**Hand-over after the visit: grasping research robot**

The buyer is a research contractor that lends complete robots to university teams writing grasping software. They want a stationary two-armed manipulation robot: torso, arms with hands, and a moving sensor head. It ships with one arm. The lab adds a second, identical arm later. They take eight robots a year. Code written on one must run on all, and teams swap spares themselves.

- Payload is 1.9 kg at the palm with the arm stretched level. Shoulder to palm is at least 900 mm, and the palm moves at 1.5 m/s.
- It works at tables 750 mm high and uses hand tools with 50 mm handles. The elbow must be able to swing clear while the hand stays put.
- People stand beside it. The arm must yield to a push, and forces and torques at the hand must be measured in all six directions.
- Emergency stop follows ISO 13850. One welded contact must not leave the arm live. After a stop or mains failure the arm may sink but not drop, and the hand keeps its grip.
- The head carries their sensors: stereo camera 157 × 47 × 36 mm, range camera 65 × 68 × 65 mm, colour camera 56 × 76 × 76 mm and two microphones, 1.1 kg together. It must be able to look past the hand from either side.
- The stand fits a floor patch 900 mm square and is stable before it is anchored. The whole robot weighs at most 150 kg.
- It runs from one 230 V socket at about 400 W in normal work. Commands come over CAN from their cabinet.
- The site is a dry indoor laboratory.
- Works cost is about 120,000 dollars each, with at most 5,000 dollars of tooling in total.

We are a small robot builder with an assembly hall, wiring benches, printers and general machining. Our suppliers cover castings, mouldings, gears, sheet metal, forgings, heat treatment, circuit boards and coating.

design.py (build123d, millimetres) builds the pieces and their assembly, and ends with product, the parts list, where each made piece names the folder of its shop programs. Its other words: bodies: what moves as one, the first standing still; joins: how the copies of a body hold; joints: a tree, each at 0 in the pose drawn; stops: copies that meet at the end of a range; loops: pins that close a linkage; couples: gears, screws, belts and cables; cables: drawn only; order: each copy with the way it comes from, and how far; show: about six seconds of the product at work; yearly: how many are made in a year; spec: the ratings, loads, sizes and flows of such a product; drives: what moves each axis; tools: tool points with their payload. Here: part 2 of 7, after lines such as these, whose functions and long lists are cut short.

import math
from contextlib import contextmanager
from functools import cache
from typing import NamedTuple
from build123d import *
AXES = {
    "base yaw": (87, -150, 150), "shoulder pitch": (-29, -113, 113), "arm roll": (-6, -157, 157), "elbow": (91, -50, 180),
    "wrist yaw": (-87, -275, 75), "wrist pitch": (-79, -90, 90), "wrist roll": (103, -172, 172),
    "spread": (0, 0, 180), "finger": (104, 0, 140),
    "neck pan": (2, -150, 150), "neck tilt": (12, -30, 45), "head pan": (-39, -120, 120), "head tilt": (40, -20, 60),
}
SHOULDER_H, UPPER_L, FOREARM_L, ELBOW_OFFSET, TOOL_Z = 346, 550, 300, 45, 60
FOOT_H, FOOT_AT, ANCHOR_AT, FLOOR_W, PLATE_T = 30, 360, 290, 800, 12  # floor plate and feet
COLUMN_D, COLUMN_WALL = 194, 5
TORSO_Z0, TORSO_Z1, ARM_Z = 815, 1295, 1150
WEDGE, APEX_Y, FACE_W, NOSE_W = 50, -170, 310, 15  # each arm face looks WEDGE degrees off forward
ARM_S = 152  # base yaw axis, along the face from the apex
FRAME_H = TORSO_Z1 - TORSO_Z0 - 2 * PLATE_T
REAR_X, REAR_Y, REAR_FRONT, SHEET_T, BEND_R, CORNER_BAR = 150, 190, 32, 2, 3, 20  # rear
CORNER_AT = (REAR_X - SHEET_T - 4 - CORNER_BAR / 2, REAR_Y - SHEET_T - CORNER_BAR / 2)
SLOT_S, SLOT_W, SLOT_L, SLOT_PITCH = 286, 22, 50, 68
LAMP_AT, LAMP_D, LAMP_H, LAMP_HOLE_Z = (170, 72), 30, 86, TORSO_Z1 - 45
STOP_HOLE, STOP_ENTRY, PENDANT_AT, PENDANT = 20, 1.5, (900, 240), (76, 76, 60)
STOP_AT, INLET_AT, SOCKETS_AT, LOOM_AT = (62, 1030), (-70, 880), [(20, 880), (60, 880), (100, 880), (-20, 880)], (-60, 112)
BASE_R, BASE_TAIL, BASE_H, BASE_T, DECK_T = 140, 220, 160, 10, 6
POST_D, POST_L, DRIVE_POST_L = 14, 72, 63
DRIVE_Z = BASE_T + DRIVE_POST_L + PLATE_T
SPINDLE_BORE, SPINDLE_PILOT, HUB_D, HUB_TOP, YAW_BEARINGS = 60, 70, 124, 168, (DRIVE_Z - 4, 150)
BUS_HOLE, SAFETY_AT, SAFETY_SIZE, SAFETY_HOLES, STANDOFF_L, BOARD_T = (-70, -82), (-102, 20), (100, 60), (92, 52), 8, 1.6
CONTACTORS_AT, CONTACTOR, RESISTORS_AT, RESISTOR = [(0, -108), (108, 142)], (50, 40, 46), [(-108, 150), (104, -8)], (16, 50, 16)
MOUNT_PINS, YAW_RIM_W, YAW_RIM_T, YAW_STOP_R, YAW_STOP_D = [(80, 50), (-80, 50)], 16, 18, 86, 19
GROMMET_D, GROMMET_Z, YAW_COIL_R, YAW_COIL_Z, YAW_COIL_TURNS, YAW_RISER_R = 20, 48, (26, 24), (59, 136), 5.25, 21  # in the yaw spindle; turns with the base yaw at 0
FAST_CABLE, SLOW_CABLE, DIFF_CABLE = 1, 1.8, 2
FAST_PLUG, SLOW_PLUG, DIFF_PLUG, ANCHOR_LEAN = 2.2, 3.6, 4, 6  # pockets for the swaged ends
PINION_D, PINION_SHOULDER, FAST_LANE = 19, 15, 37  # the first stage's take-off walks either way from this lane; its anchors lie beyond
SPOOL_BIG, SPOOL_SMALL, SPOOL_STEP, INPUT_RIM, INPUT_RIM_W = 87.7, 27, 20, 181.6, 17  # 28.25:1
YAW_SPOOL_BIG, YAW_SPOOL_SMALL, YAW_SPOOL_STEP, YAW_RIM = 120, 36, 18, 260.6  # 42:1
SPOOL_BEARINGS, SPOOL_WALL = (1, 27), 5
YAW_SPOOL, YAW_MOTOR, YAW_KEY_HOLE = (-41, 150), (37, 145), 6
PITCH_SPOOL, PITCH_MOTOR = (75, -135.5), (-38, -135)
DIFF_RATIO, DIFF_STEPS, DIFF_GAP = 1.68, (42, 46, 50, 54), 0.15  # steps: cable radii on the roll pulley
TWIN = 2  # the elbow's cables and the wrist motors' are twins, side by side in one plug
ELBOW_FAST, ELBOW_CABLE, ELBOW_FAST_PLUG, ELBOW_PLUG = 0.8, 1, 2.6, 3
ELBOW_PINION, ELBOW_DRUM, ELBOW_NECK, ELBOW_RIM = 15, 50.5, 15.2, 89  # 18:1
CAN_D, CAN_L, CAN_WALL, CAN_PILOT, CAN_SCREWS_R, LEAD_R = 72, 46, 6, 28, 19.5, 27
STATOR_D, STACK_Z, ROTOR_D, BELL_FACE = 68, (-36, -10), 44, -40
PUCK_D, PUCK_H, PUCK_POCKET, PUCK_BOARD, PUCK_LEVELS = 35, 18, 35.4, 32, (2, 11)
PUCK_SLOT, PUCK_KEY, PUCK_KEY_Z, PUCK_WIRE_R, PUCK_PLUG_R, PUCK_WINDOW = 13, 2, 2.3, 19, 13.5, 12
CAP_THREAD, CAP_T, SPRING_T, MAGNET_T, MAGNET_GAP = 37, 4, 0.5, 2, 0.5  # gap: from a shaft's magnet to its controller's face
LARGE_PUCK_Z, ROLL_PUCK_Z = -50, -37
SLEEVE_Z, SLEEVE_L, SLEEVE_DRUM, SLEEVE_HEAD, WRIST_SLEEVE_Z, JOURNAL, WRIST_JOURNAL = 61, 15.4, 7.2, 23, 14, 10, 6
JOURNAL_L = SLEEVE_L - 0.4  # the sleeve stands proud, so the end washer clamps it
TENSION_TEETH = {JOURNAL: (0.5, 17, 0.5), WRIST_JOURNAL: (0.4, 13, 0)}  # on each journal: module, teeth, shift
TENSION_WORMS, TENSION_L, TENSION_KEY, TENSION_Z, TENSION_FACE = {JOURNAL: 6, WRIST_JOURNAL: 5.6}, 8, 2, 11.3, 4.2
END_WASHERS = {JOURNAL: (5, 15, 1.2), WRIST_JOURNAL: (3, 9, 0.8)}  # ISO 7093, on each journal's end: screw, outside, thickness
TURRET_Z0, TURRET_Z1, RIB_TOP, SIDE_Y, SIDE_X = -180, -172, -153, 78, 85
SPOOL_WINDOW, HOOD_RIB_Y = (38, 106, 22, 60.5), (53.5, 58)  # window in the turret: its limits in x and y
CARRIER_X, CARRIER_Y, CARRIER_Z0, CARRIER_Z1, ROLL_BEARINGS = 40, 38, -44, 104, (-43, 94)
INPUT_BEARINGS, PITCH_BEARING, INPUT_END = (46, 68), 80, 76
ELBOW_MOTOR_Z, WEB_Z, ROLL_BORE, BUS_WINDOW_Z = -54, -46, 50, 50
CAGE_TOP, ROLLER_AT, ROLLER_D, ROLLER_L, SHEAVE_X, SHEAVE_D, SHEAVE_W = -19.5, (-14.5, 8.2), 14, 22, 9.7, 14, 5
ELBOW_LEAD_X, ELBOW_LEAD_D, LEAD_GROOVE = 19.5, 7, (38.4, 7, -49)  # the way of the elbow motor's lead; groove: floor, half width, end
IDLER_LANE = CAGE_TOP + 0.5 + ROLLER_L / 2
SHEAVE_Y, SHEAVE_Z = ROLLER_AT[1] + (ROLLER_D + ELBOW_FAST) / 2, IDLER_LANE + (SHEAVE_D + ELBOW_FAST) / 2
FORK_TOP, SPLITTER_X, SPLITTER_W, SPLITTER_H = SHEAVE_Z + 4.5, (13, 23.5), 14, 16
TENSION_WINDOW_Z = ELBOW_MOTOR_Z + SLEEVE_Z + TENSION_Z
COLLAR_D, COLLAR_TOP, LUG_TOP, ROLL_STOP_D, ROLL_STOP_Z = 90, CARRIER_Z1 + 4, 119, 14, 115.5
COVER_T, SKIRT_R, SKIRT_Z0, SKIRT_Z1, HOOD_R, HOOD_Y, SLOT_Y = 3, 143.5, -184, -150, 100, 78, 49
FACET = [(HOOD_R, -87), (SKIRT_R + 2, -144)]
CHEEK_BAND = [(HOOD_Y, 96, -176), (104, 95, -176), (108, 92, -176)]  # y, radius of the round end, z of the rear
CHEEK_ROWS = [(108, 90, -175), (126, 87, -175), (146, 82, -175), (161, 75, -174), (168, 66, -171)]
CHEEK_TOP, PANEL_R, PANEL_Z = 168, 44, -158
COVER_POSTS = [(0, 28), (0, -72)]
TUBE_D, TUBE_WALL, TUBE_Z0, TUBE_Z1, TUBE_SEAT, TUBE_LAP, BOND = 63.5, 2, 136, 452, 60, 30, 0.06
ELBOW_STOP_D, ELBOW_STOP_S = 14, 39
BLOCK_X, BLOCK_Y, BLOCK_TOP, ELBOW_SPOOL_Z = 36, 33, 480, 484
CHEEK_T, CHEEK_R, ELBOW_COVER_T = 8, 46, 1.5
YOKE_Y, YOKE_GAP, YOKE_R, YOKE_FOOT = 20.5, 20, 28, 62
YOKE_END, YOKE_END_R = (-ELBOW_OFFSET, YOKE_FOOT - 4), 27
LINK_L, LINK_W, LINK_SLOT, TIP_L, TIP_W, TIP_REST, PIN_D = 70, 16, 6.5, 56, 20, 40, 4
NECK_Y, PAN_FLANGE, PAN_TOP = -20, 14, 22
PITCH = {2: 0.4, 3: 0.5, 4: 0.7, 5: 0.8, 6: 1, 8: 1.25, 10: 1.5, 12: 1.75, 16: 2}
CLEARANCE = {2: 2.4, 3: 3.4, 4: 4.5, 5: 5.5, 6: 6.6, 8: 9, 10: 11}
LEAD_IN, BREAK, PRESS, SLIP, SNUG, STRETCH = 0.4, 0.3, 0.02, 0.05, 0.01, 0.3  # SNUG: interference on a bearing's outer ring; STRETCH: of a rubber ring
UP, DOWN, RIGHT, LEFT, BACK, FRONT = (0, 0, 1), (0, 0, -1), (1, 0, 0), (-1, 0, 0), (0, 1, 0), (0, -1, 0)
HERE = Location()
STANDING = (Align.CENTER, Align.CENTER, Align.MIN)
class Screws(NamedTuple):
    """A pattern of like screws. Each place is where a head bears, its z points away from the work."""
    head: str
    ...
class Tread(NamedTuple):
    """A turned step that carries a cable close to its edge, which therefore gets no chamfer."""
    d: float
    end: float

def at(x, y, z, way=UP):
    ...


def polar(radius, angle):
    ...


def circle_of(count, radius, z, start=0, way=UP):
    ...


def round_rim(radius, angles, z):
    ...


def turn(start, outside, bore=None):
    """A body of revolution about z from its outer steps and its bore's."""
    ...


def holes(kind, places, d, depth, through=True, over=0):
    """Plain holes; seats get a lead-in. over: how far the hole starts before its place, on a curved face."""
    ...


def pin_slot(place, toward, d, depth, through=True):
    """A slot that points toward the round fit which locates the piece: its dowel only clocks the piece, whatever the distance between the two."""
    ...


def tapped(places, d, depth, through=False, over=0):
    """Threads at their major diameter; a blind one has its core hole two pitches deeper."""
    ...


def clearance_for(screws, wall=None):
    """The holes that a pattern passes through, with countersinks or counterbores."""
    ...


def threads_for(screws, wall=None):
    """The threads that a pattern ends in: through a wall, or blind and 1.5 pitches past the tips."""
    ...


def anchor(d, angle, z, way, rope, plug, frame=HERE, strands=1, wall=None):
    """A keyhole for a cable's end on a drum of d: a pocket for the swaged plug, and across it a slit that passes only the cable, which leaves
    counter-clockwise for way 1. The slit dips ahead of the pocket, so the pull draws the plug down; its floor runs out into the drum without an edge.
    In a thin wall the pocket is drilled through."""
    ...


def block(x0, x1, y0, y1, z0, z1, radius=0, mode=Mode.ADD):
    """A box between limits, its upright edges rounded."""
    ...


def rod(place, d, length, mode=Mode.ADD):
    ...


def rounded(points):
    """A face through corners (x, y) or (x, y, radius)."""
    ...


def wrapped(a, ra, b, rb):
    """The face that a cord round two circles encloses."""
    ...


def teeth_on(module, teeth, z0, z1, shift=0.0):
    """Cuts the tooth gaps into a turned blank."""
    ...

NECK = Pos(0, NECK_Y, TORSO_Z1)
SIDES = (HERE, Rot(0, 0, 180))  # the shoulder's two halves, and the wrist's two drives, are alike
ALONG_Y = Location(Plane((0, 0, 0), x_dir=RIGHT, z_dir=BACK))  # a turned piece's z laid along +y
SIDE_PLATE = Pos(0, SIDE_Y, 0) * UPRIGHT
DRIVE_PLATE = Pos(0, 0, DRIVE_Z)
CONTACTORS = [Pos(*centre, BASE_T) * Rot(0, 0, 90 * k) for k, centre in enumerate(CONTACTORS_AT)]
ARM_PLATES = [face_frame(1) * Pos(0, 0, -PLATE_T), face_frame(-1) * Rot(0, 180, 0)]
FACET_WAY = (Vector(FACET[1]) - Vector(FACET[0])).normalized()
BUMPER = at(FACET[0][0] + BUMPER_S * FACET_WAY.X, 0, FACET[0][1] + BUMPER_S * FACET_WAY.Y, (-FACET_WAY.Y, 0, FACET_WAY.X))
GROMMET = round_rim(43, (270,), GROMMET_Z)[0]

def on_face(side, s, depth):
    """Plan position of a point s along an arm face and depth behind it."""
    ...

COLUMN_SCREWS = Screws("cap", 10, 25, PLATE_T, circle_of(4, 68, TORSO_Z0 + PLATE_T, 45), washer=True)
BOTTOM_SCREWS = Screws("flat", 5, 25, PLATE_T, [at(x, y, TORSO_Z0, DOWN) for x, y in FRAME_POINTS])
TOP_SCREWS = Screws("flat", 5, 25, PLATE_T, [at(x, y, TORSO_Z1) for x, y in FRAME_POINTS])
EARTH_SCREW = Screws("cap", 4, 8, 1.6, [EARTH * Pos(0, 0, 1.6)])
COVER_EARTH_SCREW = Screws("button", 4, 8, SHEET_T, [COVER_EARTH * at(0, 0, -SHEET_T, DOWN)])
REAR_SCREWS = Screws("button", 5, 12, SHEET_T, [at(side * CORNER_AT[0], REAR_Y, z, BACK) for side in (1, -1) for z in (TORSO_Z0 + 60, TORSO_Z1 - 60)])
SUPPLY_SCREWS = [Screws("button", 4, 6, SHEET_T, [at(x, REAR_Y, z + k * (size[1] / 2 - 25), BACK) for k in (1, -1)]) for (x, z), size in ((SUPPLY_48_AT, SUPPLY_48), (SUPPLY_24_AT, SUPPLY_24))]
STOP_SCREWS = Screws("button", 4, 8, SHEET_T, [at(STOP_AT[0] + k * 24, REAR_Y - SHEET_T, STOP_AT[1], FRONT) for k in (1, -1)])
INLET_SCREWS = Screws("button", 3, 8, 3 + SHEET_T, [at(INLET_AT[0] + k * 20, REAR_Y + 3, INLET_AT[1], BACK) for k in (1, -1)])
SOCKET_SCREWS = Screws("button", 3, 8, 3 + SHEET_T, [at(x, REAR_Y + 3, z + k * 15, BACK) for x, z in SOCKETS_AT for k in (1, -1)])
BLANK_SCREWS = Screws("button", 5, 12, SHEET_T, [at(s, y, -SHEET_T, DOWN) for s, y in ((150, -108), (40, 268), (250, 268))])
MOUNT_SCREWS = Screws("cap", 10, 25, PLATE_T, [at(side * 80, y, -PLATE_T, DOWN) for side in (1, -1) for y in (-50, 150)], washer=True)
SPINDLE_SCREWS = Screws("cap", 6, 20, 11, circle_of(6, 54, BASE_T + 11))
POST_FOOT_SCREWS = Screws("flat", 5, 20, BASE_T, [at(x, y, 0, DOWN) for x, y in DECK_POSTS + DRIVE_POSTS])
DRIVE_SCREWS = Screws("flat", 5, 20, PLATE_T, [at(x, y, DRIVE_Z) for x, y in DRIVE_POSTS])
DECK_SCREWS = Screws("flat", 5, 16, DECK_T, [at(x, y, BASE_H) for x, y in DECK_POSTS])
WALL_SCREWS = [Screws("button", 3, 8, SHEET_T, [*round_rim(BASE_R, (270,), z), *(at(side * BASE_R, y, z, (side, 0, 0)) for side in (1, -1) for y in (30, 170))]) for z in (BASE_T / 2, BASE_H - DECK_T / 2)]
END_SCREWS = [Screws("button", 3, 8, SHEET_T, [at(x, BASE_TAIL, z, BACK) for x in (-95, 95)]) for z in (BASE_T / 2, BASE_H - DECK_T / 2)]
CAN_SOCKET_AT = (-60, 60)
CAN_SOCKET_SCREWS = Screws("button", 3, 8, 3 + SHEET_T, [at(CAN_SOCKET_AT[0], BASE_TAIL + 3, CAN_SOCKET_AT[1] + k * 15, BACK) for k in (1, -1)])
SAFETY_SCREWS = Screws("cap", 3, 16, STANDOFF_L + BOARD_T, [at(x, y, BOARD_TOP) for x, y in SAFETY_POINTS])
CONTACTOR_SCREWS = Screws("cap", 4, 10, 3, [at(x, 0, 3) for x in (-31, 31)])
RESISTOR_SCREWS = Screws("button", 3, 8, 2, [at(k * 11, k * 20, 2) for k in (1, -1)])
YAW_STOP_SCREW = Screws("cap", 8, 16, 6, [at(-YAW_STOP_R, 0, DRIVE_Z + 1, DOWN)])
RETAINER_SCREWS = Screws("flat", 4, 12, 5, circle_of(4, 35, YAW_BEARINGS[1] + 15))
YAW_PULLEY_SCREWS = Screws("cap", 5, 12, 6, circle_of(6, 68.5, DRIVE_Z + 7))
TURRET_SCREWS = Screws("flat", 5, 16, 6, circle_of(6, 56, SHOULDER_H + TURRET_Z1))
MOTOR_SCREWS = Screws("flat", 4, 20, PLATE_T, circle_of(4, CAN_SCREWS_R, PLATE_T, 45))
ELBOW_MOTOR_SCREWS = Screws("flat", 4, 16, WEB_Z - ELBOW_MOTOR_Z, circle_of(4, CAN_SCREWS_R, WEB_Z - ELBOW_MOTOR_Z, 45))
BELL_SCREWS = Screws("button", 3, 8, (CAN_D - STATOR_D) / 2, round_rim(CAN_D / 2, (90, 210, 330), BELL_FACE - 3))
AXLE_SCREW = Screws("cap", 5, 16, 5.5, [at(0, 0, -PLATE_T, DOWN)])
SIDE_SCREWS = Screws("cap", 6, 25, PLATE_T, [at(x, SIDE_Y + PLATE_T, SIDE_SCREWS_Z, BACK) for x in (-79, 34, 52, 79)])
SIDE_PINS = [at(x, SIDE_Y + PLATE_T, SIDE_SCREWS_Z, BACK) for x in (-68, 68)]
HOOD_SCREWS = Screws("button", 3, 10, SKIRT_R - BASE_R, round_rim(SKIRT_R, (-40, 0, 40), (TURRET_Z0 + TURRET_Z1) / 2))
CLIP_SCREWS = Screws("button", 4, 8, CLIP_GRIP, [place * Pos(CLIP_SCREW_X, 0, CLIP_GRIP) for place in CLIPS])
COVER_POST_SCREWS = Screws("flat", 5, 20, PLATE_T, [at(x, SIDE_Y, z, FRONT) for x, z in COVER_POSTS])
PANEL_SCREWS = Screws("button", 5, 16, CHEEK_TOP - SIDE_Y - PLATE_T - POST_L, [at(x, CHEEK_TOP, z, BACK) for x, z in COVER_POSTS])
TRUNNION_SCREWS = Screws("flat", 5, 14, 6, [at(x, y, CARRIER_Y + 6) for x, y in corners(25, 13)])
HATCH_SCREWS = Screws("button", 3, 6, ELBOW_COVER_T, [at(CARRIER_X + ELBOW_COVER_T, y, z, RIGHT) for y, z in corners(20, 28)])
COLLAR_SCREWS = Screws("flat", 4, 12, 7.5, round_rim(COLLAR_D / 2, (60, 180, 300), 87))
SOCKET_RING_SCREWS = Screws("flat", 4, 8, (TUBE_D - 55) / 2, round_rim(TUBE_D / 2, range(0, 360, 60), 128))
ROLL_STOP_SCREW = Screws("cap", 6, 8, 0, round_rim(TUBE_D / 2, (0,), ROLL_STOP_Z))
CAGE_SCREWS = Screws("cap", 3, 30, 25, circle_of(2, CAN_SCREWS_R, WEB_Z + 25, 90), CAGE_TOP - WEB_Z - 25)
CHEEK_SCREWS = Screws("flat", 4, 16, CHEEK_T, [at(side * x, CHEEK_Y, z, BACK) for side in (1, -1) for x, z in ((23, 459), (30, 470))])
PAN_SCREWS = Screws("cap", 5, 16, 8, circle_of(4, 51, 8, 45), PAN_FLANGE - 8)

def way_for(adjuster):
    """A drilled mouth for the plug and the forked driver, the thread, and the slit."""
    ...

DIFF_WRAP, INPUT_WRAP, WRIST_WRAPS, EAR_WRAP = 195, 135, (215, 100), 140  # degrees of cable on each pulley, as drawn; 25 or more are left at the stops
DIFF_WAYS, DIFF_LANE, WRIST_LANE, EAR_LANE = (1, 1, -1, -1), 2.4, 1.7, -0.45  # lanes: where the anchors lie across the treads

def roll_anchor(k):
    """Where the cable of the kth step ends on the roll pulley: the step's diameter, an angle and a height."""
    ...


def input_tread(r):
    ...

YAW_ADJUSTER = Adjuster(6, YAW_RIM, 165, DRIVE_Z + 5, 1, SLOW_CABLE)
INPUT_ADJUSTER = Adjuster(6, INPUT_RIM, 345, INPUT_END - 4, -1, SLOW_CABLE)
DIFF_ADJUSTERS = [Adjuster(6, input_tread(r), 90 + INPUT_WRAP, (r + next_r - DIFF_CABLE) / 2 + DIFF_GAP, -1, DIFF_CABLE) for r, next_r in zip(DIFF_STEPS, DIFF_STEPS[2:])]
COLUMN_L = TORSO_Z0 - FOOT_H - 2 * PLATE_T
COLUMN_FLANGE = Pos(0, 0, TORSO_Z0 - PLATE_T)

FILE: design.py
def make_column():
    with BuildPart() as column:
        rod(HERE, COLUMN_D, COLUMN_L)
        rod(HERE, COLUMN_D - 2 * COLUMN_WALL, COLUMN_L, Mode.SUBTRACT)
    return column.part


def make_column_flange():
    with BuildPart() as flange:
        rod(HERE, COLUMN_D + 14, PLATE_T)
        rod(HERE, 60, PLATE_T, Mode.SUBTRACT)
        threads_for(COLUMN_SCREWS.within(COLUMN_FLANGE.inverse()), PLATE_T)
    return flange.part


# ================================================================ torso
BOTTOM_PLATE, TOP_PLATE, FRAME_FOOT = Pos(0, 0, TORSO_Z0), Pos(0, 0, TORSO_Z1 - PLATE_T), Pos(0, 0, TORSO_Z0 + PLATE_T)


def torso_plan():
    wing_x, wing_y = on_face(-1, FACE_W, 0)
    half = [(wing_x, wing_y, 4), (wing_x - 12, wing_y + 26, 10), (REAR_X, wing_y + 26, 10), (REAR_X, REAR_Y, 5)]
    return rounded([(0, APEX_Y, 2), *half, *[(-x, y, r) for x, y, r in half[::-1]]])


def make_torso_bottom():
    with BuildPart() as plate:
        extrude(torso_plan(), PLATE_T)
        for screws in (COLUMN_SCREWS, BOTTOM_SCREWS):
            clearance_for(screws.within(BOTTOM_PLATE.inverse()))
        threads_for(EARTH_SCREW.within(BOTTOM_PLATE.inverse()))
    return plate.part


def make_torso_top():
    with BuildPart() as plate:
        extrude(torso_plan(), PLATE_T)
        rod(at(0, NECK_Y, 0), 82, PLATE_T, Mode.SUBTRACT)
        rod(at(*LOOM_AT, 0), 36, PLATE_T, Mode.SUBTRACT)
        clearance_for(TOP_SCREWS.within(TOP_PLATE.inverse()))
        threads_for(PAN_SCREWS.within(TOP_PLATE.inverse() * NECK), PLATE_T)
        tapped([at(side * LAMP_AT[0], LAMP_AT[1], PLATE_T) for side in (1, -1)], 16, PLATE_T, True)
    return plate.part


def frame_threads(frame, first, last):
    """The threads in both ends of an upright of the torso."""
    for screws in (BOTTOM_SCREWS, TOP_SCREWS):
        threads_for(screws._replace(places=screws.places[first:last]).within(frame.inverse()))


def make_arm_plate():
    top = ARM_Z - TORSO_Z1 + PLATE_T
    with BuildPart() as plate:
        block(NOSE_W, FACE_W, top, top + FRAME_H, 0, PLATE_T)
        with BuildSketch():
            with Locations((SLOT_S, top + FRAME_H / 2)), GridLocations(0, SLOT_PITCH, 1, 6):
                SlotOverall(SLOT_L, SLOT_W, rotation=90)
            with Locations(*[(ARM_S + side * BUS_HOLE[0], BUS_HOLE[1]) for side in (1, -1)]):  # the second serves an arm on the turned-over plate
                Circle(12)
            with Locations((ARM_S, 50)):  # lightening window
                RectangleRounded(110, 220, 30)
        extrude(amount=PLATE_T, mode=Mode.SUBTRACT)
        clearance_for(MOUNT_SCREWS.within(Pos(ARM_S, 0, PLATE_T)))
        located, clocked = (at(ARM_S + x, y, PLATE_T) for x, y in MOUNT_PINS)  # the arm hangs on two dowels, in a hole and a level slot
        holes("reamed", [located], 8 + PRESS, PLATE_T)
        pin_slot(clocked, located, 8, PLATE_T)
        threads_for(BLANK_SCREWS, PLATE_T)
        frame_threads(ARM_PLATES[0], 0, 2)
    return plate.part


def make_blank_panel():  # covers the face of the second arm
    with BuildPart() as panel:
        block(NOSE_W + 3, SLOT_S - 18, -126, 290, -SHEET_T, 0, 4)
        clearance_for(BLANK_SCREWS)
    return panel.part


NOSE = [on_face(1, NOSE_W - 0.5, 0), on_face(1, 2, 0), on_face(-1, 2, 0), on_face(-1, NOSE_W - 0.5, 0), (0, APEX_Y + 18.9)]


def make_nose_bar():
    with BuildPart() as bar:
        extrude(rounded(NOSE), FRAME_H)
        frame_threads(FRAME_FOOT, 6, 7)
    return bar.part


CORNER_BARS = [FRAME_FOOT * Pos(side * CORNER_AT[0], CORNER_AT[1], 0) for side in (1, -1)]


def make_corner_bar():
    with BuildPart() as bar:
        Box(CORNER_BAR, CORNER_BAR, FRAME_H, align=STANDING)
        frame_threads(CORNER_BARS[0], 4, 5)
        threads_for(REAR_SCREWS._replace(places=REAR_SCREWS.places[:2]).within(CORNER_BARS[0].inverse()))
    return bar.part


def bent_strip(points, thickness):
    """The section of a bent sheet from the corners of its left face; the metal lies to the right of them."""
    ways = [(Vector(b) - Vector(a)).normalized() for a, b in zip(points, points[1:])]
    right = [Vector(w.Y, -w.X) for w in ways]
    near, far = [points[0]], [tuple(Vector(points[0]) + right[0] * thickness)[:2]]
    for p, u, v, a, b in zip(points[1:], ways, ways[1:], right, right[1:]):
        to_left = u.cross(v).Z > 0
        near.append((*p, BEND_R + (0 if to_left else thickness)))
        far.append((*tuple(Vector(p) + (a + b) * (thickness / (1 + a.dot(b))))[:2], BEND_R + (thickness if to_left else 0)))
    return rounded([*near, points[-1], tuple(Vector(points[-1]) + right[-1] * thickness)[:2], *far[::-1]])


REAR_PATH = [(-REAR_X, REAR_FRONT), (-REAR_X, REAR_Y), (REAR_X, REAR_Y), (REAR_X, REAR_FRONT)]
REAR_Z0, REAR_H = TORSO_Z0 + PLATE_T + 0.5, FRAME_H - 1


def under_flange(screws):
    """The same pattern where it enters the sheet behind a socket's flange."""
    return screws._replace(grip=SHEET_T, places=[p * Pos(0, 0, SHEET_T - screws.grip) for p in screws.places])


def make_rear_cover():
    with BuildPart() as cover:
        extrude(Pos(0, 0, REAR_Z0) * bent_strip(REAR_PATH, SHEET_T), REAR_H)
        with BuildSketch(Plane.XZ.offset(-REAR_Y)):
            with Locations(INLET_AT):
                RectangleRounded(28, 48, 2)
            with Locations(*SOCKETS_AT):
                Circle(9)
            with Locations(STOP_AT):
                Circle(STOP_HOLE / 2)
            with Locations((0, 945)), GridLocations(14, 0, 15, 1):
                SlotOverall(50, 5, rotation=90)
        extrude(amount=SHEET_T, mode=Mode.SUBTRACT)
        with BuildSketch(Plane.YZ):
            with Locations((LAMP_AT[1], LAMP_HOLE_Z)):
                Circle(5)
            with Locations((135, 1190)), GridLocations(12, 0, 5, 1):
                SlotOverall(110, 5, rotation=90)
        extrude(amount=REAR_X, both=True, mode=Mode.SUBTRACT)
        for screws in (REAR_SCREWS, *SUPPLY_SCREWS, STOP_SCREWS, under_flange(INLET_SCREWS), under_flange(SOCKET_SCREWS)):
            clearance_for(screws)
        tapped(COVER_EARTH_SCREW.places, COVER_EARTH_SCREW.d, SHEET_T, True)  # the earth stud's thread stays bare
    return cover.part


# ================================================================ arm base
def base_plan(inset):
    r, tail = BASE_R - inset, BASE_TAIL - inset
    return Face(Wire([Edge.make_three_point_arc((-r, 0), (0, -r), (r, 0)), *map(Edge.make_line, [(r, 0), (r, tail), (-r, tail)], [(r, tail), (-r, tail), (-r, 0)])]))


def make_base_plate():
    with BuildPart() as plate:
        extrude(base_plan(SHEET_T), BASE_T, dir=UP)
        holes("seat", [at(0, 0, BASE_T)], SPINDLE_PILOT + SLIP, BASE_T)
        rod(at(*BUS_HOLE, 0), 24, BASE_T, Mode.SUBTRACT)
        holes("drilled", [at(*YAW_SPOOL, BASE_T)], 11, BASE_T)  # for the spool axle's screw
        rod(at(*YAW_MOTOR, 0), 46, BASE_T, Mode.SUBTRACT)  # for the motor's cap
        holes("reamed", [at(x, y, BASE_T) for x, y in MOUNT_PINS], 8, BASE_T)
        clearance_for(POST_FOOT_SCREWS)
        for screws in (MOUNT_SCREWS, SPINDLE_SCREWS, SAFETY_SCREWS, *map(CONTACTOR_SCREWS.within, CONTACTORS), *(RESISTOR_SCREWS.within(Pos(x, y, BASE_T)) for x, y in RESISTORS_AT)):
            threads_for(screws, BASE_T)
        for screws in (WALL_SCREWS[0], END_SCREWS[0]):
            threads_for(screws)
    return plate.part

def make_base_deck():
    with BuildPart() as deck:
        extrude(Pos(0, 0, BASE_H - DECK_T) * base_plan(SHEET_T), DECK_T, dir=UP)
        rod(HERE, HUB_D + 4, BASE_H, Mode.SUBTRACT)
        holes("drilled", [at(*YAW_MOTOR, BASE_H)], YAW_KEY_HOLE, DECK_T)  # a key reaches the yaw pinion's end screw with the turret on
        clearance_for(DECK_SCREWS)
        for screws in (WALL_SCREWS[1], END_SCREWS[1]):
            threads_for(screws)
    return deck.part


WALL_SLOTS = [((BASE_TAIL - 38, 125), 56, 8), *[((BASE_TAIL - 36, z), 40, 5) for z in (18, 28, 38)]]  # centre (y, z), length, width


def make_base_wall():
    with BuildPart() as wall:
        extrude(base_plan(0), BASE_H, dir=UP)
        extrude(base_plan(SHEET_T), BASE_H, dir=UP, mode=Mode.SUBTRACT)
        block(SHEET_T - BASE_R, BASE_R - SHEET_T, 0, BASE_TAIL, 0, BASE_H, mode=Mode.SUBTRACT)
        with BuildSketch(Plane.YZ):
            for centre, length, width in WALL_SLOTS:
                with Locations(centre):
                    SlotOverall(length, width)
        extrude(amount=BASE_R, both=True, mode=Mode.SUBTRACT)
        for screws in WALL_SCREWS:
            clearance_for(screws, SHEET_T + 0.2)
    return wall.part


def make_base_end_panel():
    with BuildPart() as panel:
        block(SHEET_T + 0.3 - BASE_R, BASE_R - SHEET_T - 0.3, BASE_TAIL - SHEET_T, BASE_TAIL, 0, BASE_H)
        rod(at(CAN_SOCKET_AT[0], BASE_TAIL, CAN_SOCKET_AT[1], FRONT), 18, SHEET_T, Mode.SUBTRACT)
        for screws in (*END_SCREWS, under_flange(CAN_SOCKET_SCREWS)):
            clearance_for(screws)
    return panel.part


def post(length):
    with BuildPart() as part:
        turn(0, [(POST_D, length)])
        tapped([at(0, 0, 0, DOWN), at(0, 0, length)], 5, 12)
    return part.part


def make_deck_post():
    return post(BASE_H - BASE_T - DECK_T)


def make_short_post():
    return post(POST_L)


def make_drive_post():
    return post(DRIVE_POST_L)


def make_yaw_spindle():
    top = YAW_BEARINGS[1] + 10
    with BuildPart() as spindle:
        turn(BASE_T - 3, [(SPINDLE_PILOT, BASE_T), (130, BASE_T + SPINDLE_SCREWS.grip), (86, YAW_BEARINGS[0]), (80, top)], [(SPINDLE_BORE, top)])
        holes("drilled", [GROMMET], GROMMET_D, 15)
        clearance_for(SPINDLE_SCREWS)
        threads_for(RETAINER_SCREWS)
    return spindle.part


def make_yaw_retainer():
    z = YAW_BEARINGS[1] + 10
    with BuildPart() as ring:
        turn(z, [(86, z + 5)], [(SPINDLE_BORE - 4, z + 5)])
        clearance_for(RETAINER_SCREWS, 5)
    return ring.part


def make_yaw_hub():
    low, high = YAW_BEARINGS
    with BuildPart() as hub:
        turn(low - 2, [(150, DRIVE_Z + 1), (HUB_D, HUB_TOP)], [(100 - SNUG, low + 10), (95, high), (100 - SNUG, HUB_TOP)])
        threads_for(YAW_PULLEY_SCREWS, 7)
        threads_for(TURRET_SCREWS)
    return hub.part


def make_yaw_pulley():
    z = DRIVE_Z + 1
    with BuildPart() as pulley:
        turn(z, [(YAW_RIM, z + YAW_RIM_W)], [(HUB_D + SLIP, z + 6), (YAW_RIM - 2 * YAW_RIM_T, z + YAW_RIM_W)])
        with Locations(*circle_of(6, 92, z, 30)):
            Cylinder(17, 6, align=STANDING, mode=Mode.SUBTRACT)
        clearance_for(YAW_PULLEY_SCREWS)
        clearance_for(YAW_STOP_SCREW)
        anchor(YAW_RIM, 232, z + YAW_RIM_W - 2.6, -1, SLOW_CABLE, SLOW_PLUG)
        way_for(YAW_ADJUSTER)
    return pulley.part


def drive_seats(motor, spool):
    """In a plate whose inner face is z = 0: the motor's pilot and screws, and the spool axle's seat."""
    holes("seat", [at(*motor, -PLATE_T, DOWN)], CAN_PILOT + SLIP, 3.5, False)
    rod(at(*motor, -PLATE_T), 24, PLATE_T, Mode.SUBTRACT)
    clearance_for(MOTOR_SCREWS.within(Pos(*motor, -PLATE_T)))
    holes("seat", [at(*spool, 0)], 10 + PRESS, 7, False)
    clearance_for(AXLE_SCREW.within(Pos(*spool)))


def make_drive_plate():  # its tongue stops the base yaw at both ends
    flank = math.radians(180 - AXES["base yaw"][2]) - math.asin(YAW_STOP_D / 2 / YAW_STOP_R)
    root, tip = 98, 77
    half = [(60 * math.tan(flank), 60, 2), (root * math.tan(flank), root, 6), (86, root, 12), (86, 196, 12)]
    with BuildPart() as plate:
        extrude(rounded([*half, *[(-x, y, r) for x, y, r in half[::-1]]]), -PLATE_T)
        rod(at(0, 0, -PLATE_T), 2 * tip, PLATE_T, Mode.SUBTRACT)
        drive_seats(YAW_MOTOR, YAW_SPOOL)
        clearance_for(DRIVE_SCREWS.within(DRIVE_PLATE.inverse()))
    return plate.part


def reducer_spool(small, big, step, lightening=0):  # the large drum takes the motor's cables, the small one the joint's
    (low, high), top = SPOOL_BEARINGS, 2 * FAST_LANE - step
    with BuildPart() as spool:
        turn(low, [(small, step), Tread(big, top)], [(19 - SNUG, low + 5), (16.5, high), (19 - SNUG, high + 5), (big - 2 * SPOOL_WALL, top)])
        if lightening:
            holes("drilled", circle_of(6, (small + big) / 4 - 2, high + 5, 30), lightening, high + 5 - step)
        for angle, way, fast, slow in ((0, 1, top - 1.7, low + 2.2), (180, -1, step + 1.7, step - 1.9)):
            anchor(big, angle, fast, way, FAST_CABLE, FAST_PLUG)
            anchor(small, angle, slow, way, SLOW_CABLE, SLOW_PLUG)
    return spool.part


def make_spool():
    return reducer_spool(SPOOL_SMALL, SPOOL_BIG, SPOOL_STEP)


def make_yaw_spool():
    return reducer_spool(YAW_SPOOL_SMALL, YAW_SPOOL_BIG, YAW_SPOOL_STEP, 24)


def make_spool_spacer():  # the axle's screw clamps both inner rings through it
    with BuildPart() as spacer:
        turn(SPOOL_BEARINGS[0] + 5, [(12.6, SPOOL_BEARINGS[1])], [(10.2, SPOOL_BEARINGS[1])])
    return spacer.part


def make_spool_axle():
    with BuildPart() as axle:
        turn(-6.5, [(10, SPOOL_BEARINGS[1] + 5), (12.5, SPOOL_BEARINGS[1] + 8)])
        threads_for(AXLE_SCREW)
    return axle.part


def make_safety_board():
    with BuildPart() as board:
        block(-SAFETY_SIZE[0] / 2, SAFETY_SIZE[0] / 2, -SAFETY_SIZE[1] / 2, SAFETY_SIZE[1] / 2, 0, BOARD_T)
        with GridLocations(*SAFETY_HOLES, 2, 2):
            Hole(1.6)
    return board.part


# ================================================================ motors and their controllers
def make_motor_can():
    with BuildPart() as can:
        turn(-CAN_L, [(CAN_D, 0), (CAN_PILOT, 3)], [(STATOR_D + BOND, STACK_Z[1]), (STATOR_D - 3, -CAN_WALL), (24 - SNUG, 1), (20, 3)])
        threads_for(MOTOR_SCREWS, CAN_WALL)
        clearance_for(BELL_SCREWS, BELL_SCREWS.grip + 0.2)
    return can.part


def puck_pocket(seat):
    """Bore steps of a controller's pocket, from the cap's end up to the seat; the cap's thread runs 2 past the cap."""
    end = seat - PUCK_H - SPRING_T - CAP_T
    return end, [(CAP_THREAD, end + CAP_T + 2), (PUCK_POCKET, seat)]


def puck_key(radius, seat):
    """The mouth of the set screw that stands in a controller's notch, and keeps its encoder from turning."""
    return round_rim(radius, (270,), seat - PUCK_KEY_Z)


def plug_windows(radius, seat):
    """The plugs of the bus and the phases go into a controller through these, when the motor is closed."""
    holes("drilled", round_rim(radius, (0, 180), seat - PUCK_LEVELS[1] + 1), PUCK_WINDOW, radius - PUCK_BOARD / 2)


def make_motor_bell():
    end, pocket = puck_pocket(LARGE_PUCK_Z)
    with BuildPart() as bell:
        turn(end, [(42, -CAN_L - 2), (CAN_D, -CAN_L), (STATOR_D, BELL_FACE)], [*pocket, (30, BELL_FACE - 7), (13, BELL_FACE - 5), (16 - SNUG, BELL_FACE)])
        threads_for(BELL_SCREWS)
        holes("drilled", [at(-LEAD_R, 0, BELL_FACE)], 6, 8)
        plug_windows(21, LARGE_PUCK_Z)
        tapped(puck_key(21, LARGE_PUCK_Z), PUCK_KEY, 3.4, True)
    return bell.part


def make_puck_cap():
    with BuildPart() as cap:
        turn(0, [(CAP_THREAD, CAP_T)], [(10, CAP_T)])
        holes("drilled", [at(x, 0, 0, DOWN) for x in (-11, 11)], 3, CAP_T)  # for a pin spanner
    return cap.part


def tension_band(sleeve_z):
    return sleeve_z + TENSION_Z - TENSION_FACE / 2, sleeve_z + JOURNAL_L


def end_screw(journal):
    """It is slackened to tension the cables. Tightened, it clamps the sleeve on the pinion's shoulder, and friction carries the drive:
    6 N m for the large motors' 2.1, and 1.3 N m for the wrist motors' 0.6."""
    d, _, thickness = END_WASHERS[journal]
    return Screws("button", d, 2 * d, thickness, [at(0, 0, SLEEVE_L + thickness)])


def tension_neck(journal, sleeve_z):
    """The groove that the hob runs out in: its diameter and its ends."""
    end, _ = tension_band(sleeve_z)
    return journal - 5 * TENSION_TEETH[journal][0], end - TENSION_FACE, end


def tension_wheel(journal, sleeve_z):
    """Teeth round the end of a pinion's journal. The worm in the sleeve walks round them and winds the cable on, as many turns as it needs; it locks itself."""
    module, teeth, shift = TENSION_TEETH[journal]
    ring(journal + 1, *tension_neck(journal, sleeve_z), Mode.SUBTRACT)
    teeth_on(module, teeth, *tension_band(sleeve_z), shift)
    screw = end_screw(journal)
    tapped([at(0, 0, sleeve_z + JOURNAL_L)], screw.d, screw.length - screw.grip + PITCH[screw.d])


def sleeve_anchor(plug):
    """A sleeve's anchor lies close under its head."""
    return SLEEVE_DRUM - 0.1 - plug / 2


def large_pinion(drum, lane, rope, plug, strands=1):
    shoulder = [(PINION_SHOULDER, 3.5)] * (drum > PINION_SHOULDER)  # it bears on the bearing's inner ring only
    with BuildPart() as shaft:
        turn(LARGE_PUCK_Z + MAGNET_T + MAGNET_GAP, [(8, BELL_FACE), (10.4, STACK_Z[0] - 1), (12, 1), *shoulder, Tread(drum, SLEEVE_Z), (JOURNAL, SLEEVE_Z + JOURNAL_L)])
        tension_wheel(JOURNAL, SLEEVE_Z)
        anchor(drum, 90, 2 * lane - SLEEVE_Z - sleeve_anchor(plug), -1, rope, plug, strands=strands)
    return shaft.part


def make_pinion_shaft():
    return large_pinion(PINION_D, PLATE_T + FAST_LANE, FAST_CABLE, FAST_PLUG)


def make_elbow_pinion_shaft():  # slimmer, to pass between the rollers
    return large_pinion(ELBOW_PINION, IDLER_LANE - ELBOW_MOTOR_Z, ELBOW_FAST, ELBOW_FAST_PLUG, TWIN)


def worm_thread(journal):
    """A tension worm's diameter and lead, its groove's depth, and the width of the groove's floor."""
    module = TENSION_TEETH[journal][0]
    return TENSION_WORMS[journal], math.pi * module, 2.25 * module, module


def tension_seat(journal):
    """Where the worm's nose lies in a sleeve; the cable's pull presses it on the floor of its hole."""
    d, lead, *_ = worm_thread(journal)
    return Location(Plane((2 * TENSION_TEETH[journal][0] - (journal + d) / 2, 2.5 * lead, TENSION_Z), x_dir=RIGHT, z_dir=FRONT))


def tension_worm(journal):  # turned with a hexagon key
    d, lead, depth, floor = worm_thread(journal)
    r, flare = d / 2, math.tan(math.radians(20)) * (depth + 0.2)
    section = [(r - depth, floor / 2), (r + 0.2, floor / 2 + flare)]
    groove = Face(Wire.make_polygon([(x, 0, z) for x, z in (*section, *((x, -z) for x, z in section[::-1]))]))
    one_turn = Solid.sweep(groove, Wire(Edge.make_helix(lead, lead, r)), is_frenet=True)
    with BuildPart() as worm:
        rod(HERE, d, TENSION_L)
        for k in range(-1, math.ceil(TENSION_L / lead) + 1):
            add(Pos(0, 0, k * lead) * one_turn, mode=Mode.SUBTRACT)
        with BuildSketch():
            RegularPolygon(TENSION_KEY / 2, 6, major_radius=False)
        extrude(amount=TENSION_L, mode=Mode.SUBTRACT)
    return worm.part


def make_tension_worm():
    return tension_worm(JOURNAL)


def tension_sleeve(journal, drum, head, rope, plug, strands=1):
    nose, hole = tension_seat(journal), TENSION_WORMS[journal] + 0.1
    depth = nose.position.Y + math.sqrt((head / 2) ** 2 - (nose.position.X + hole / 2) ** 2)
    with BuildPart() as sleeve:
        turn(0, [Tread(drum, SLEEVE_DRUM), (head, SLEEVE_L)], [(journal + 0.03, SLEEVE_L)])
        holes("counterbore", [nose * Pos(0, 0, depth)], hole, depth, False)
        anchor(drum, 0, sleeve_anchor(plug), 1, rope, plug, strands=strands, wall=(drum - journal) / 2)
    return sleeve.part


def make_tension_sleeve():
    return tension_sleeve(JOURNAL, PINION_D, SLEEVE_HEAD, FAST_CABLE, FAST_PLUG)


def make_elbow_tension_sleeve():
    return tension_sleeve(JOURNAL, ELBOW_PINION, SLEEVE_HEAD, ELBOW_FAST, ELBOW_FAST_PLUG, TWIN)


def make_puck_case():  # holds the two boards, which are potted in it with their sockets left open
    low, high = PUCK_LEVELS
    with BuildPart() as case:
        turn(0, [(PUCK_D, PUCK_H)], [(PUCK_BOARD + 0.3, low + BOARD_T), (PUCK_BOARD - 1.6, high), (PUCK_BOARD + 0.3, PUCK_H)])
        ring(PUCK_D + 1, PUCK_BOARD + 0.4, low + BOARD_T + 1, high - 1, Mode.SUBTRACT)  # in the hand, leads pass between the cases in this waist
        with PolarLocations(PUCK_D / 2, 2):  # for the plugs: the bus at +x, the motor's at -x
            Box(8, PUCK_SLOT, high, align=STANDING, mode=Mode.SUBTRACT)
        with Locations((0, PUCK_D / 2)):
            Box(PUCK_KEY + 0.1, 7, 2 * PUCK_KEY_Z, align=STANDING, mode=Mode.SUBTRACT)
    return case.part


def puck_board():
    with BuildPart() as board:
        rod(HERE, PUCK_BOARD, BOARD_T)
    return board.part


def make_puck_logic_board():
    return puck_board()


def make_puck_power_board():
    return puck_board()


# ================================================================ shoulder
def make_turret():
    with BuildPart() as turret:
        rod(at(0, 0, TURRET_Z0), 2 * BASE_R, TURRET_Z1 - TURRET_Z0)
        with BuildSketch(Plane.XY.offset(TURRET_Z1)):  # lugs for the side plates
            with GridLocations(110, 2 * SIDE_Y - 14, 2, 2):
                RectangleRounded(58, 14, 3)
        extrude(amount=RIB_TOP - TURRET_Z1)
        holes("seat", [at(0, 0, TURRET_Z0, DOWN)], HUB_D + SLIP, 2, False)
        rod(at(0, 0, TURRET_Z0), 50, 10, Mode.SUBTRACT)
        for side in (1, -1):  # the spools' large drums dip into these windows
            x0, x1, y0, y1 = (side * limit for limit in SPOOL_WINDOW)
            block(*sorted((x0, x1)), *sorted((y0, y1)), TURRET_Z0, TURRET_Z1, 5.5, Mode.SUBTRACT)
        clearance_for(TURRET_SCREWS.within(Pos(0, 0, -SHOULDER_H)))
        threads_for(CLIP_SCREWS, TURRET_Z1 - TURRET_Z0 - 2)
        for side in SIDES:
            threads_for(SIDE_SCREWS.within(side), 14)
            holes("reamed", [side * p * Pos(0, 0, -PLATE_T) for p in SIDE_PINS], 5, 14)
            threads_for(HOOD_SCREWS.within(side))
    return turret.part


def make_side_plate():
    half = [(12, TURRET_Z1 + 14, 5), (12, TURRET_Z1), (SIDE_X, TURRET_Z1), (SIDE_X, -100, 30), (42, 44, 34)]
    local = SIDE_PLATE.inverse()
    with BuildPart() as plate:
        extrude(rounded([*half, *[(-p[0], *p[1:]) for p in half[::-1]]]), -PLATE_T)
        holes("seat", [HERE], 42 - SNUG, PITCH_BEARING + 7 - SIDE_Y, False)
        rod(at(0, 0, -PLATE_T), 38, PLATE_T, Mode.SUBTRACT)
        with Locations((36, -62, -PLATE_T), (-36, -62, -PLATE_T)):
            Cylinder(19, PLATE_T, align=STANDING, mode=Mode.SUBTRACT)
        drive_seats(PITCH_MOTOR, PITCH_SPOOL)
        clearance_for(SIDE_SCREWS.within(local))
        located, clocked = (local * p for p in SIDE_PINS)
        holes("reamed", [located], 5, PLATE_T)
        pin_slot(clocked, located, 5, PLATE_T)
        clearance_for(COVER_POST_SCREWS.within(local))
    return plate.part


def input_pulley(first):
    """One side of the differential: it has treads for every other step of the roll pulley, and a rim for the spool's cables."""
    steps, (near, far), rim = DIFF_STEPS[first::2], INPUT_BEARINGS, INPUT_END - INPUT_RIM_W
    risers = [r - DIFF_CABLE / 2 + DIFF_GAP for r in steps]
    treads = [Tread(input_tread(r), end) for r, end in zip(steps, (risers[1], rim))]
    with BuildPart() as pulley:
        turn(risers[0], [*treads, (INPUT_RIM, INPUT_END)], [*[(76, near - 1)] * (risers[0] < near - 1), (42 - SNUG, near + 7), (38, far), (42 - SNUG, INPUT_END)])
        ring(154, 54, INPUT_END - 20, INPUT_END, Mode.SUBTRACT)
        anchor(INPUT_RIM, 125, rim + 3, 1, SLOW_CABLE, SLOW_PLUG)
        anchor(treads[1].d, 90 - INPUT_WRAP, steps[1] + DIFF_LANE, 1, DIFF_CABLE, DIFF_PLUG)
        for adjuster in (INPUT_ADJUSTER, DIFF_ADJUSTERS[first]):
            way_for(adjuster)
    return pulley.part


def make_input_pulley():
    return input_pulley(0)


def make_second_input_pulley():
    return input_pulley(1)


def make_trunnion():
    end = PITCH_BEARING + 7
    with BuildPart() as trunnion:
        turn(CARRIER_Y - 3, [(30, CARRIER_Y), (72, CARRIER_Y + 6), (33.5, INPUT_BEARINGS[0]), (30, end)], [(20, end)])
        clearance_for(TRUNNION_SCREWS)
    return trunnion.part


def make_trunnion_spacer():
    with BuildPart() as spacer:
        turn(INPUT_BEARINGS[1] + 7, [(33.5, PITCH_BEARING)], [(30.1, PITCH_BEARING)])
    return spacer.part


def make_carrier():
    rear, front = ROLL_BEARINGS
    with BuildPart() as carrier:
        turn(CARRIER_Z0, [(100, -CARRIER_Z0), (2 * CARRIER_Y - 1, CARRIER_Z1)], [(68 - SNUG, rear + 7), (64, front), (68 - SNUG, CARRIER_Z1)])
        block(-CARRIER_X, CARRIER_X, -CARRIER_Y, CARRIER_Y, CARRIER_Z0, CARRIER_Z1, mode=Mode.INTERSECT)
        for side in SIDES:
            holes("seat", [side * at(0, CARRIER_Y, 0, BACK)], 30 + SLIP, 10)
            threads_for(TRUNNION_SCREWS.within(side * ALONG_Y))
            holes("drilled", [side * at(CARRIER_X, 0, TENSION_WINDOW_Z, RIGHT)], 24, 11)  # reaches the elbow's tension worm
            threads_for(HATCH_SCREWS.within(side))
        threads_for(COLLAR_SCREWS, 5.6)
    return carrier.part


def make_carrier_hatch():
    with BuildPart() as hatch:
        with BuildSketch(Plane.YZ.offset(CARRIER_X)):
            RectangleRounded(54, 70, 5)
        extrude(amount=ELBOW_COVER_T)
        clearance_for(HATCH_SCREWS)
    return hatch.part


def make_carrier_collar():  # a sliding fit, which leaves the bearing under it round; its lug stops the arm roll at both ends
    flanks = [Rot(0, 0, side * AXES["arm roll"][2]) * Pos(0, side * (ROLL_STOP_D / 2 - COLLAR_D / 2)) for side in (1, -1)]
    with BuildPart() as collar:
        turn(70, [(79, 80, COLLAR_D), (COLLAR_D, LUG_TOP)], [(2 * CARRIER_Y - 1 + SLIP, CARRIER_Z1), (TUBE_D + 2.5, LUG_TOP)])
        with BuildSketch(Plane.XY.offset(COLLAR_TOP)):
            with Locations(*flanks):
                Rectangle(2 * COLLAR_D, COLLAR_D)
        extrude(amount=LUG_TOP - COLLAR_TOP, mode=Mode.SUBTRACT)
        clearance_for(COLLAR_SCREWS, COLLAR_SCREWS.grip + 0.2)
    return collar.part


def cheek_section(y, radius, rear):
    """A cover's outline across the pitch axis: round about it, and running back to the skirt."""
    corner = 0.3 * radius
    ends = [(radius, 0), (radius, rear + corner), (radius - corner, rear), (corner - radius, rear), (-radius, rear + corner), (-radius, 0)]
    bulge = [Vector(side * (radius - corner), rear + corner) + Vector(polar(corner, angle)) for side, angle in ((1, -45), (-1, -135))]
    edges = [Edge.make_line(*ends[:2]), Edge.make_three_point_arc(ends[1], bulge[0], ends[2]), Edge.make_line(*ends[2:4]),
             Edge.make_three_point_arc(ends[3], bulge[1], ends[4]), Edge.make_line(*ends[4:]), Edge.make_three_point_arc(ends[5], (0, radius), ends[0])]
    return Plane.XZ.offset(-y) * Face(Wire(edges))


@cache
def hood_body(inset):
    """The middle cover: a round skirt, and over it a band round the pitch axis that ramps out to the skirt's rim."""
    r, rim, top, width = HOOD_R - inset, SKIRT_R - inset, SKIRT_Z1 - inset, HOOD_Y + (inset > 0)
    shift = Vector(FACET_WAY.Y, -FACET_WAY.X) * inset
    start = Vector(FACET[0]) + shift
    knee, toe = start + FACET_WAY * ((r - start.X) / FACET_WAY.X), Vector(FACET[1]) + shift
    with BuildPart() as body:
        with BuildSketch(Plane.XZ):
            Polygon((r, 0), (-r, 0), (-knee.X, knee.Y), (-toe.X, toe.Y), (-toe.X, top - 12), (toe.X, top - 12), (toe.X, toe.Y), (knee.X, knee.Y), align=None)
            Circle(r)
        extrude(amount=width, both=True)
        with BuildSketch(Plane.XZ):  # the ramps are rounded off toward the rim
            with BuildLine():
                Polyline((rim - 21, -84), (rim - 21, r + 1), (0, r + 1), (0, SKIRT_Z0 - inset), (rim - 1, SKIRT_Z0 - inset), (rim - 1, top - 10))
                RadiusArc((rim - 1, top - 10), (rim - 21, -84), -170)
            make_face()
        revolve(axis=Axis.Z, mode=Mode.INTERSECT)
        with BuildSketch(Plane.XZ):
            add(rounded([(0, SKIRT_Z0 - inset), (rim, SKIRT_Z0 - inset), (rim, top, 9 - inset), (0, top)]))
        revolve(axis=Axis.Z)
    return body.part


def make_shoulder_hood():
    with BuildPart() as hood:
        add(hood_body(0))
        add(hood_body(COVER_T), mode=Mode.SUBTRACT)
        block(-SKIRT_R - 1, 0.2, -SKIRT_R - 1, SKIRT_R + 1, SKIRT_Z0 - 1, HOOD_R + 1, mode=Mode.SUBTRACT)
        with BuildSketch(Plane.YZ):  # the arm's slot
            with Locations((0, FACET[0][1] + HOOD_R)):
                RectangleRounded(2 * SLOT_Y, 2 * HOOD_R + 2, 6)
        extrude(amount=SKIRT_R, mode=Mode.SUBTRACT)
        _, radius, rear = CHEEK_BAND[0]
        for side in (1, -1):  # the cheek covers stand in these gaps
            extrude(cheek_section(side * HOOD_Y, radius + 0.5, rear - 0.5), SKIRT_R, dir=(0, side, 0), mode=Mode.SUBTRACT)
        for place in HOOD_SCREWS.places:  # pads on the turret's rim
            rod(place * Pos(0, 0, -HOOD_SCREWS.grip), 7, 1)
        rod(BUMPER * Pos(0, 0, -8), 14, 6)
        ramp = [tuple((BUMPER * Pos(0, 0, -1)).position + Vector(FACET_WAY.X, 0, FACET_WAY.Y) * s)[::2] for s in (-18, 14)]
        for y in (-8, 13):  # ribs take the bumper's blow down to the turret
            extrude(Plane.XZ.offset(-y) * rounded([*ramp, *((x, TURRET_Z1 + 0.3) for x, _ in ramp[::-1])]), 5, dir=FRONT)
        r, inner, (near, far) = HOOD_R - COVER_T + 0.5, input_tread(DIFF_STEPS[-1]) / 2 + DIFF_CABLE + 1.6, HOOD_RIB_Y
        for y in (far, -near):  # ribs stiffen the strips beside the slot, between the roll pulley and the input pulleys' rims
            with BuildSketch(Plane.XZ.offset(-y)):
                Circle(r)
                Circle(inner, mode=Mode.SUBTRACT)
                with Locations((0.2, 0)):
                    Rectangle(r, r, align=Align.MIN, mode=Mode.INTERSECT)
                Polygon((inner, 0), (inner, FACET[0][1] + 9), (r, FACET[0][1]), (r, 0), align=None)
            extrude(amount=far - near)
        holes("drilled", [BUMPER], 6.6, 8)
        clearance_for(HOOD_SCREWS)
    return hood.part

def make_shoulder_cheek():
    inner = [(y, radius - COVER_T * (1 + 0.12 * k), rear + COVER_T) for k, (y, radius, rear) in enumerate([CHEEK_BAND[0], *CHEEK_ROWS])]
    post_top = SIDE_Y + PLATE_T + POST_L
    with BuildPart() as cheek:
        loft([cheek_section(*row) for row in CHEEK_BAND], ruled=True)
        loft([cheek_section(*row) for row in CHEEK_ROWS])
        with BuildPart(mode=Mode.SUBTRACT):
            loft([cheek_section(*row) for row in inner])
            block(-HOOD_R, HOOD_R, post_top + 1, CHEEK_TOP + 1, SKIRT_Z0, HOOD_R, mode=Mode.SUBTRACT)
        rod(at(0, 0, SKIRT_Z0), 2 * BASE_R + 1.4, TURRET_Z1 + 0.5 - SKIRT_Z0, Mode.SUBTRACT)  # clears the turret
        block(-SIDE_X - 1, SIDE_X + 1, HOOD_Y - 1, SIDE_Y + PLATE_T + 7, SKIRT_Z0, TURRET_Z1 + 16, mode=Mode.SUBTRACT)  # and the side plate's foot
        with BuildSketch(Plane.XY.offset(TURRET_Z1)):  # over the turret the wall ends square, not in a feather edge
            Circle(BASE_R + 0.7)
            Rectangle(144, 2 * CHEEK_TOP, mode=Mode.INTERSECT)
        extrude(amount=8, mode=Mode.SUBTRACT)
        extrude(cheek_section(CHEEK_TOP, PANEL_R + 0.3, PANEL_Z - 0.3), SHEET_T, dir=FRONT, mode=Mode.SUBTRACT)
        for x, z in COVER_POSTS:
            rod(at(x, post_top, z, BACK), 18, 2)
        clearance_for(PANEL_SCREWS)
    return cheek.part


def make_cheek_panel():
    with BuildPart() as panel:
        extrude(cheek_section(CHEEK_TOP, PANEL_R, PANEL_Z), SHEET_T, dir=FRONT)
        clearance_for(PANEL_SCREWS, SHEET_T)
    return panel.part


# ================================================================ upper arm and elbow
TUBE_BORE = TUBE_D - 2 * TUBE_WALL
TUBE_PINS_Z = (TUBE_Z0 + TUBE_LAP / 2, TUBE_Z1 - TUBE_LAP / 2)  # two pins clock each bonded end
TUBE_PINS = [place for z in TUBE_PINS_Z for place in round_rim(TUBE_D / 2, (90, 270), z)]


def make_roll_shaft():  # with the differential's four-step output pulley, in which the elbow motor sits
    ends = [round(-r * DIFF_RATIO - DIFF_CABLE / 2 - 0.2, 1) for r in DIFF_STEPS[::-1]]
    treads = [(2 * r - DIFF_CABLE, z) for r, z in zip(DIFF_STEPS[::-1], [*ends[1:], WEB_Z])]
    top = TUBE_Z0 - 1
    with BuildPart() as shaft:
        turn(ends[0] - 1, [*treads, (59, ROLL_BEARINGS[0]), (55, top)], [(CAN_D + 0.4, ELBOW_MOTOR_Z), (CAN_PILOT + SLIP, ELBOW_MOTOR_Z + 3.5), (24, WEB_Z), (ROLL_BORE, top)])
        clearance_for(ELBOW_MOTOR_SCREWS.within(Pos(0, 0, ELBOW_MOTOR_Z)))
        threads_for(CAGE_SCREWS, WEB_Z - ELBOW_MOTOR_Z)
        for k, way in enumerate(DIFF_WAYS):
            anchor(*roll_anchor(k), way, DIFF_CABLE, DIFF_PLUG)
        floor, half, end = LEAD_GROOVE  # the motor's lead runs down the outside of its can
        block(ELBOW_LEAD_X - ELBOW_LEAD_D / 2, floor, -half, half, ends[0] - 1, end, 4.2, Mode.SUBTRACT)
        holes("drilled", [at(ELBOW_LEAD_X + 0.5, 0, end, DOWN)], ELBOW_LEAD_D, WEB_Z - end)
        holes("drilled", round_rim(27.5, (180,), BUS_WINDOW_Z) + round_rim(27.5, (270,), TENSION_WINDOW_Z), 20, 5)  # the bus; the tension worm
        threads_for(SOCKET_RING_SCREWS, 2.6)
        holes("drilled", round_rim(27.5, (0,), ROLL_STOP_Z), CLEARANCE[ROLL_STOP_SCREW.d], 2.8)
    return shaft.part


ROLLERS = [(ROLLER_AT[0], side * ROLLER_AT[1]) for side in (1, -1)]
ROLLER_PIN, ROLLER_PIN_PRESS, SHEAVE_PIN, FORK_X, FORK_Y = (6, 40), 0.03, (3, 12), 4, 21.5
SHEAVE_PINS = [at(SHEAVE_X, side * FORK_Y, SHEAVE_Z, (0, side, 0)) for side in (1, -1)]


def make_idler_cage():  # the elbow's cables run from the pinion round a roller and a sheave each, far enough to wind flat
    r, top = ROLL_BORE / 2, FORK_TOP
    with BuildPart() as cage:
        turn(WEB_Z, [(ROLL_BORE - 2 * SLIP, top)], [(23.4, top)])
        block(-r, FORK_X, -r, r, CAGE_TOP, top, mode=Mode.SUBTRACT)
        for y0, y1 in ((SHEAVE_Y - SHEAVE_W / 2 - 0.3, SHEAVE_Y + SHEAVE_W / 2 + 0.3), (FORK_Y, r)):
            for side in (1, -1):
                block(0, r, *sorted((side * y0, side * y1)), IDLER_LANE - 4, top, mode=Mode.SUBTRACT)
        holes("drilled", [at(ELBOW_LEAD_X, 0, top)], ELBOW_LEAD_D, top - WEB_Z)  # the motor's lead runs in here, walled off from the cables
        clearance_for(CAGE_SCREWS)
        holes("reamed", [at(x, y, CAGE_TOP) for x, y in ROLLERS], ROLLER_PIN[0] - ROLLER_PIN_PRESS, CAGE_TOP - WEB_Z)
        holes("reamed", SHEAVE_PINS, SHEAVE_PIN[0], FORK_Y - 3)
    return cage.part


def make_tube_socket():  # bonded in the tube, and screwed to the roll shaft: the arm comes off here, and lays the elbow's drive open
    end = TUBE_Z0 + TUBE_LAP
    with BuildPart() as socket:
        turn(ROLL_BEARINGS[1] + 7, [(59, COLLAR_TOP + 1), (TUBE_D, TUBE_Z0), (TUBE_SEAT - BOND, end)], [(55 + PRESS, end)])
        holes("reamed", round_rim(TUBE_SEAT / 2, (90, 270), TUBE_PINS_Z[0]), PIN_D, 2.6)
        clearance_for(SOCKET_RING_SCREWS, SOCKET_RING_SCREWS.grip + 0.2)
        threads_for(ROLL_STOP_SCREW, SOCKET_RING_SCREWS.grip + 0.2)
    return socket.part


def make_upper_tube():
    with BuildPart() as tube:
        rod(at(0, 0, TUBE_Z0), TUBE_D, TUBE_Z1 - TUBE_Z0)
        rod(at(0, 0, TUBE_Z0), TUBE_BORE, TUBE_Z1 - TUBE_Z0, Mode.SUBTRACT)
        for end in (at(0, 0, TUBE_Z0), at(0, 0, TUBE_Z1, DOWN)):  # bored true for the spigots
            rod(end, TUBE_SEAT, TUBE_LAP + 0.5, Mode.SUBTRACT)
        holes("reamed", TUBE_PINS, PIN_D, TUBE_WALL + 0.2)
    return tube.part


def mirrored(screws):
    return screws._replace(places=[at(p.position.X, -p.position.Y, p.position.Z, FRONT) for p in screws.places])


def make_elbow_block():
    with BuildPart() as part:
        turn(TUBE_Z1 - TUBE_LAP, [(TUBE_SEAT - BOND, TUBE_Z1), (94, BLOCK_TOP)], [(56, TUBE_Z1 + 1), (58, BLOCK_TOP)])
        block(-BLOCK_X, BLOCK_X, -BLOCK_Y, BLOCK_Y, TUBE_Z1 - TUBE_LAP, BLOCK_TOP, mode=Mode.INTERSECT)
        holes("reamed", round_rim(TUBE_SEAT / 2, (90, 270), TUBE_PINS_Z[1]), PIN_D, 2.1)
        rod(at(0, -BLOCK_Y, ELBOW_SPOOL_Z, BACK), 56, 2 * BLOCK_Y, Mode.SUBTRACT)
        for screws in (CHEEK_SCREWS, mirrored(CHEEK_SCREWS)):
            threads_for(screws)
    return part.part


def cheek_plan():
    """The elbow's side plates: from the block out round the offset axis."""
    with BuildSketch() as plan:
        add(wrapped((ELBOW_OFFSET, UPPER_L), CHEEK_R, (0, ELBOW_SPOOL_Z), BLOCK_X))
        with Locations((0, TUBE_Z1)):
            Rectangle(2 * BLOCK_X, 20, align=(Align.CENTER, Align.MAX), mode=Mode.SUBTRACT)
        add(rounded([(-BLOCK_X, ELBOW_SPOOL_Z), (-BLOCK_X, TUBE_Z1, 4), (BLOCK_X, TUBE_Z1, 4), (BLOCK_X, ELBOW_SPOOL_Z)]))
        fillet(plan.vertices().filter_by(lambda v: v.X > 0 and TUBE_Z1 + 10 < v.Y < ELBOW_SPOOL_Z).sort_by(Axis.Y)[0], 20)
    return plan.sketch


def elbow_stop():
    """The axis of the padded pin that the yoke's flank meets when the elbow is bent right back."""
    flank = math.degrees(math.atan2(YOKE_END[1], YOKE_END[0]) + math.acos((YOKE_R - YOKE_END_R) / math.hypot(*YOKE_END)))
    x, z, _ = Vector(polar(YOKE_R + ELBOW_STOP_D / 2, flank)) + Vector(polar(ELBOW_STOP_S, flank - 90))
    return Pos((Pos(ELBOW_OFFSET, 0, UPPER_L) * Rot(0, AXES["elbow"][1], 0) * Pos(x, 0, z)).position) * ALONG_Y
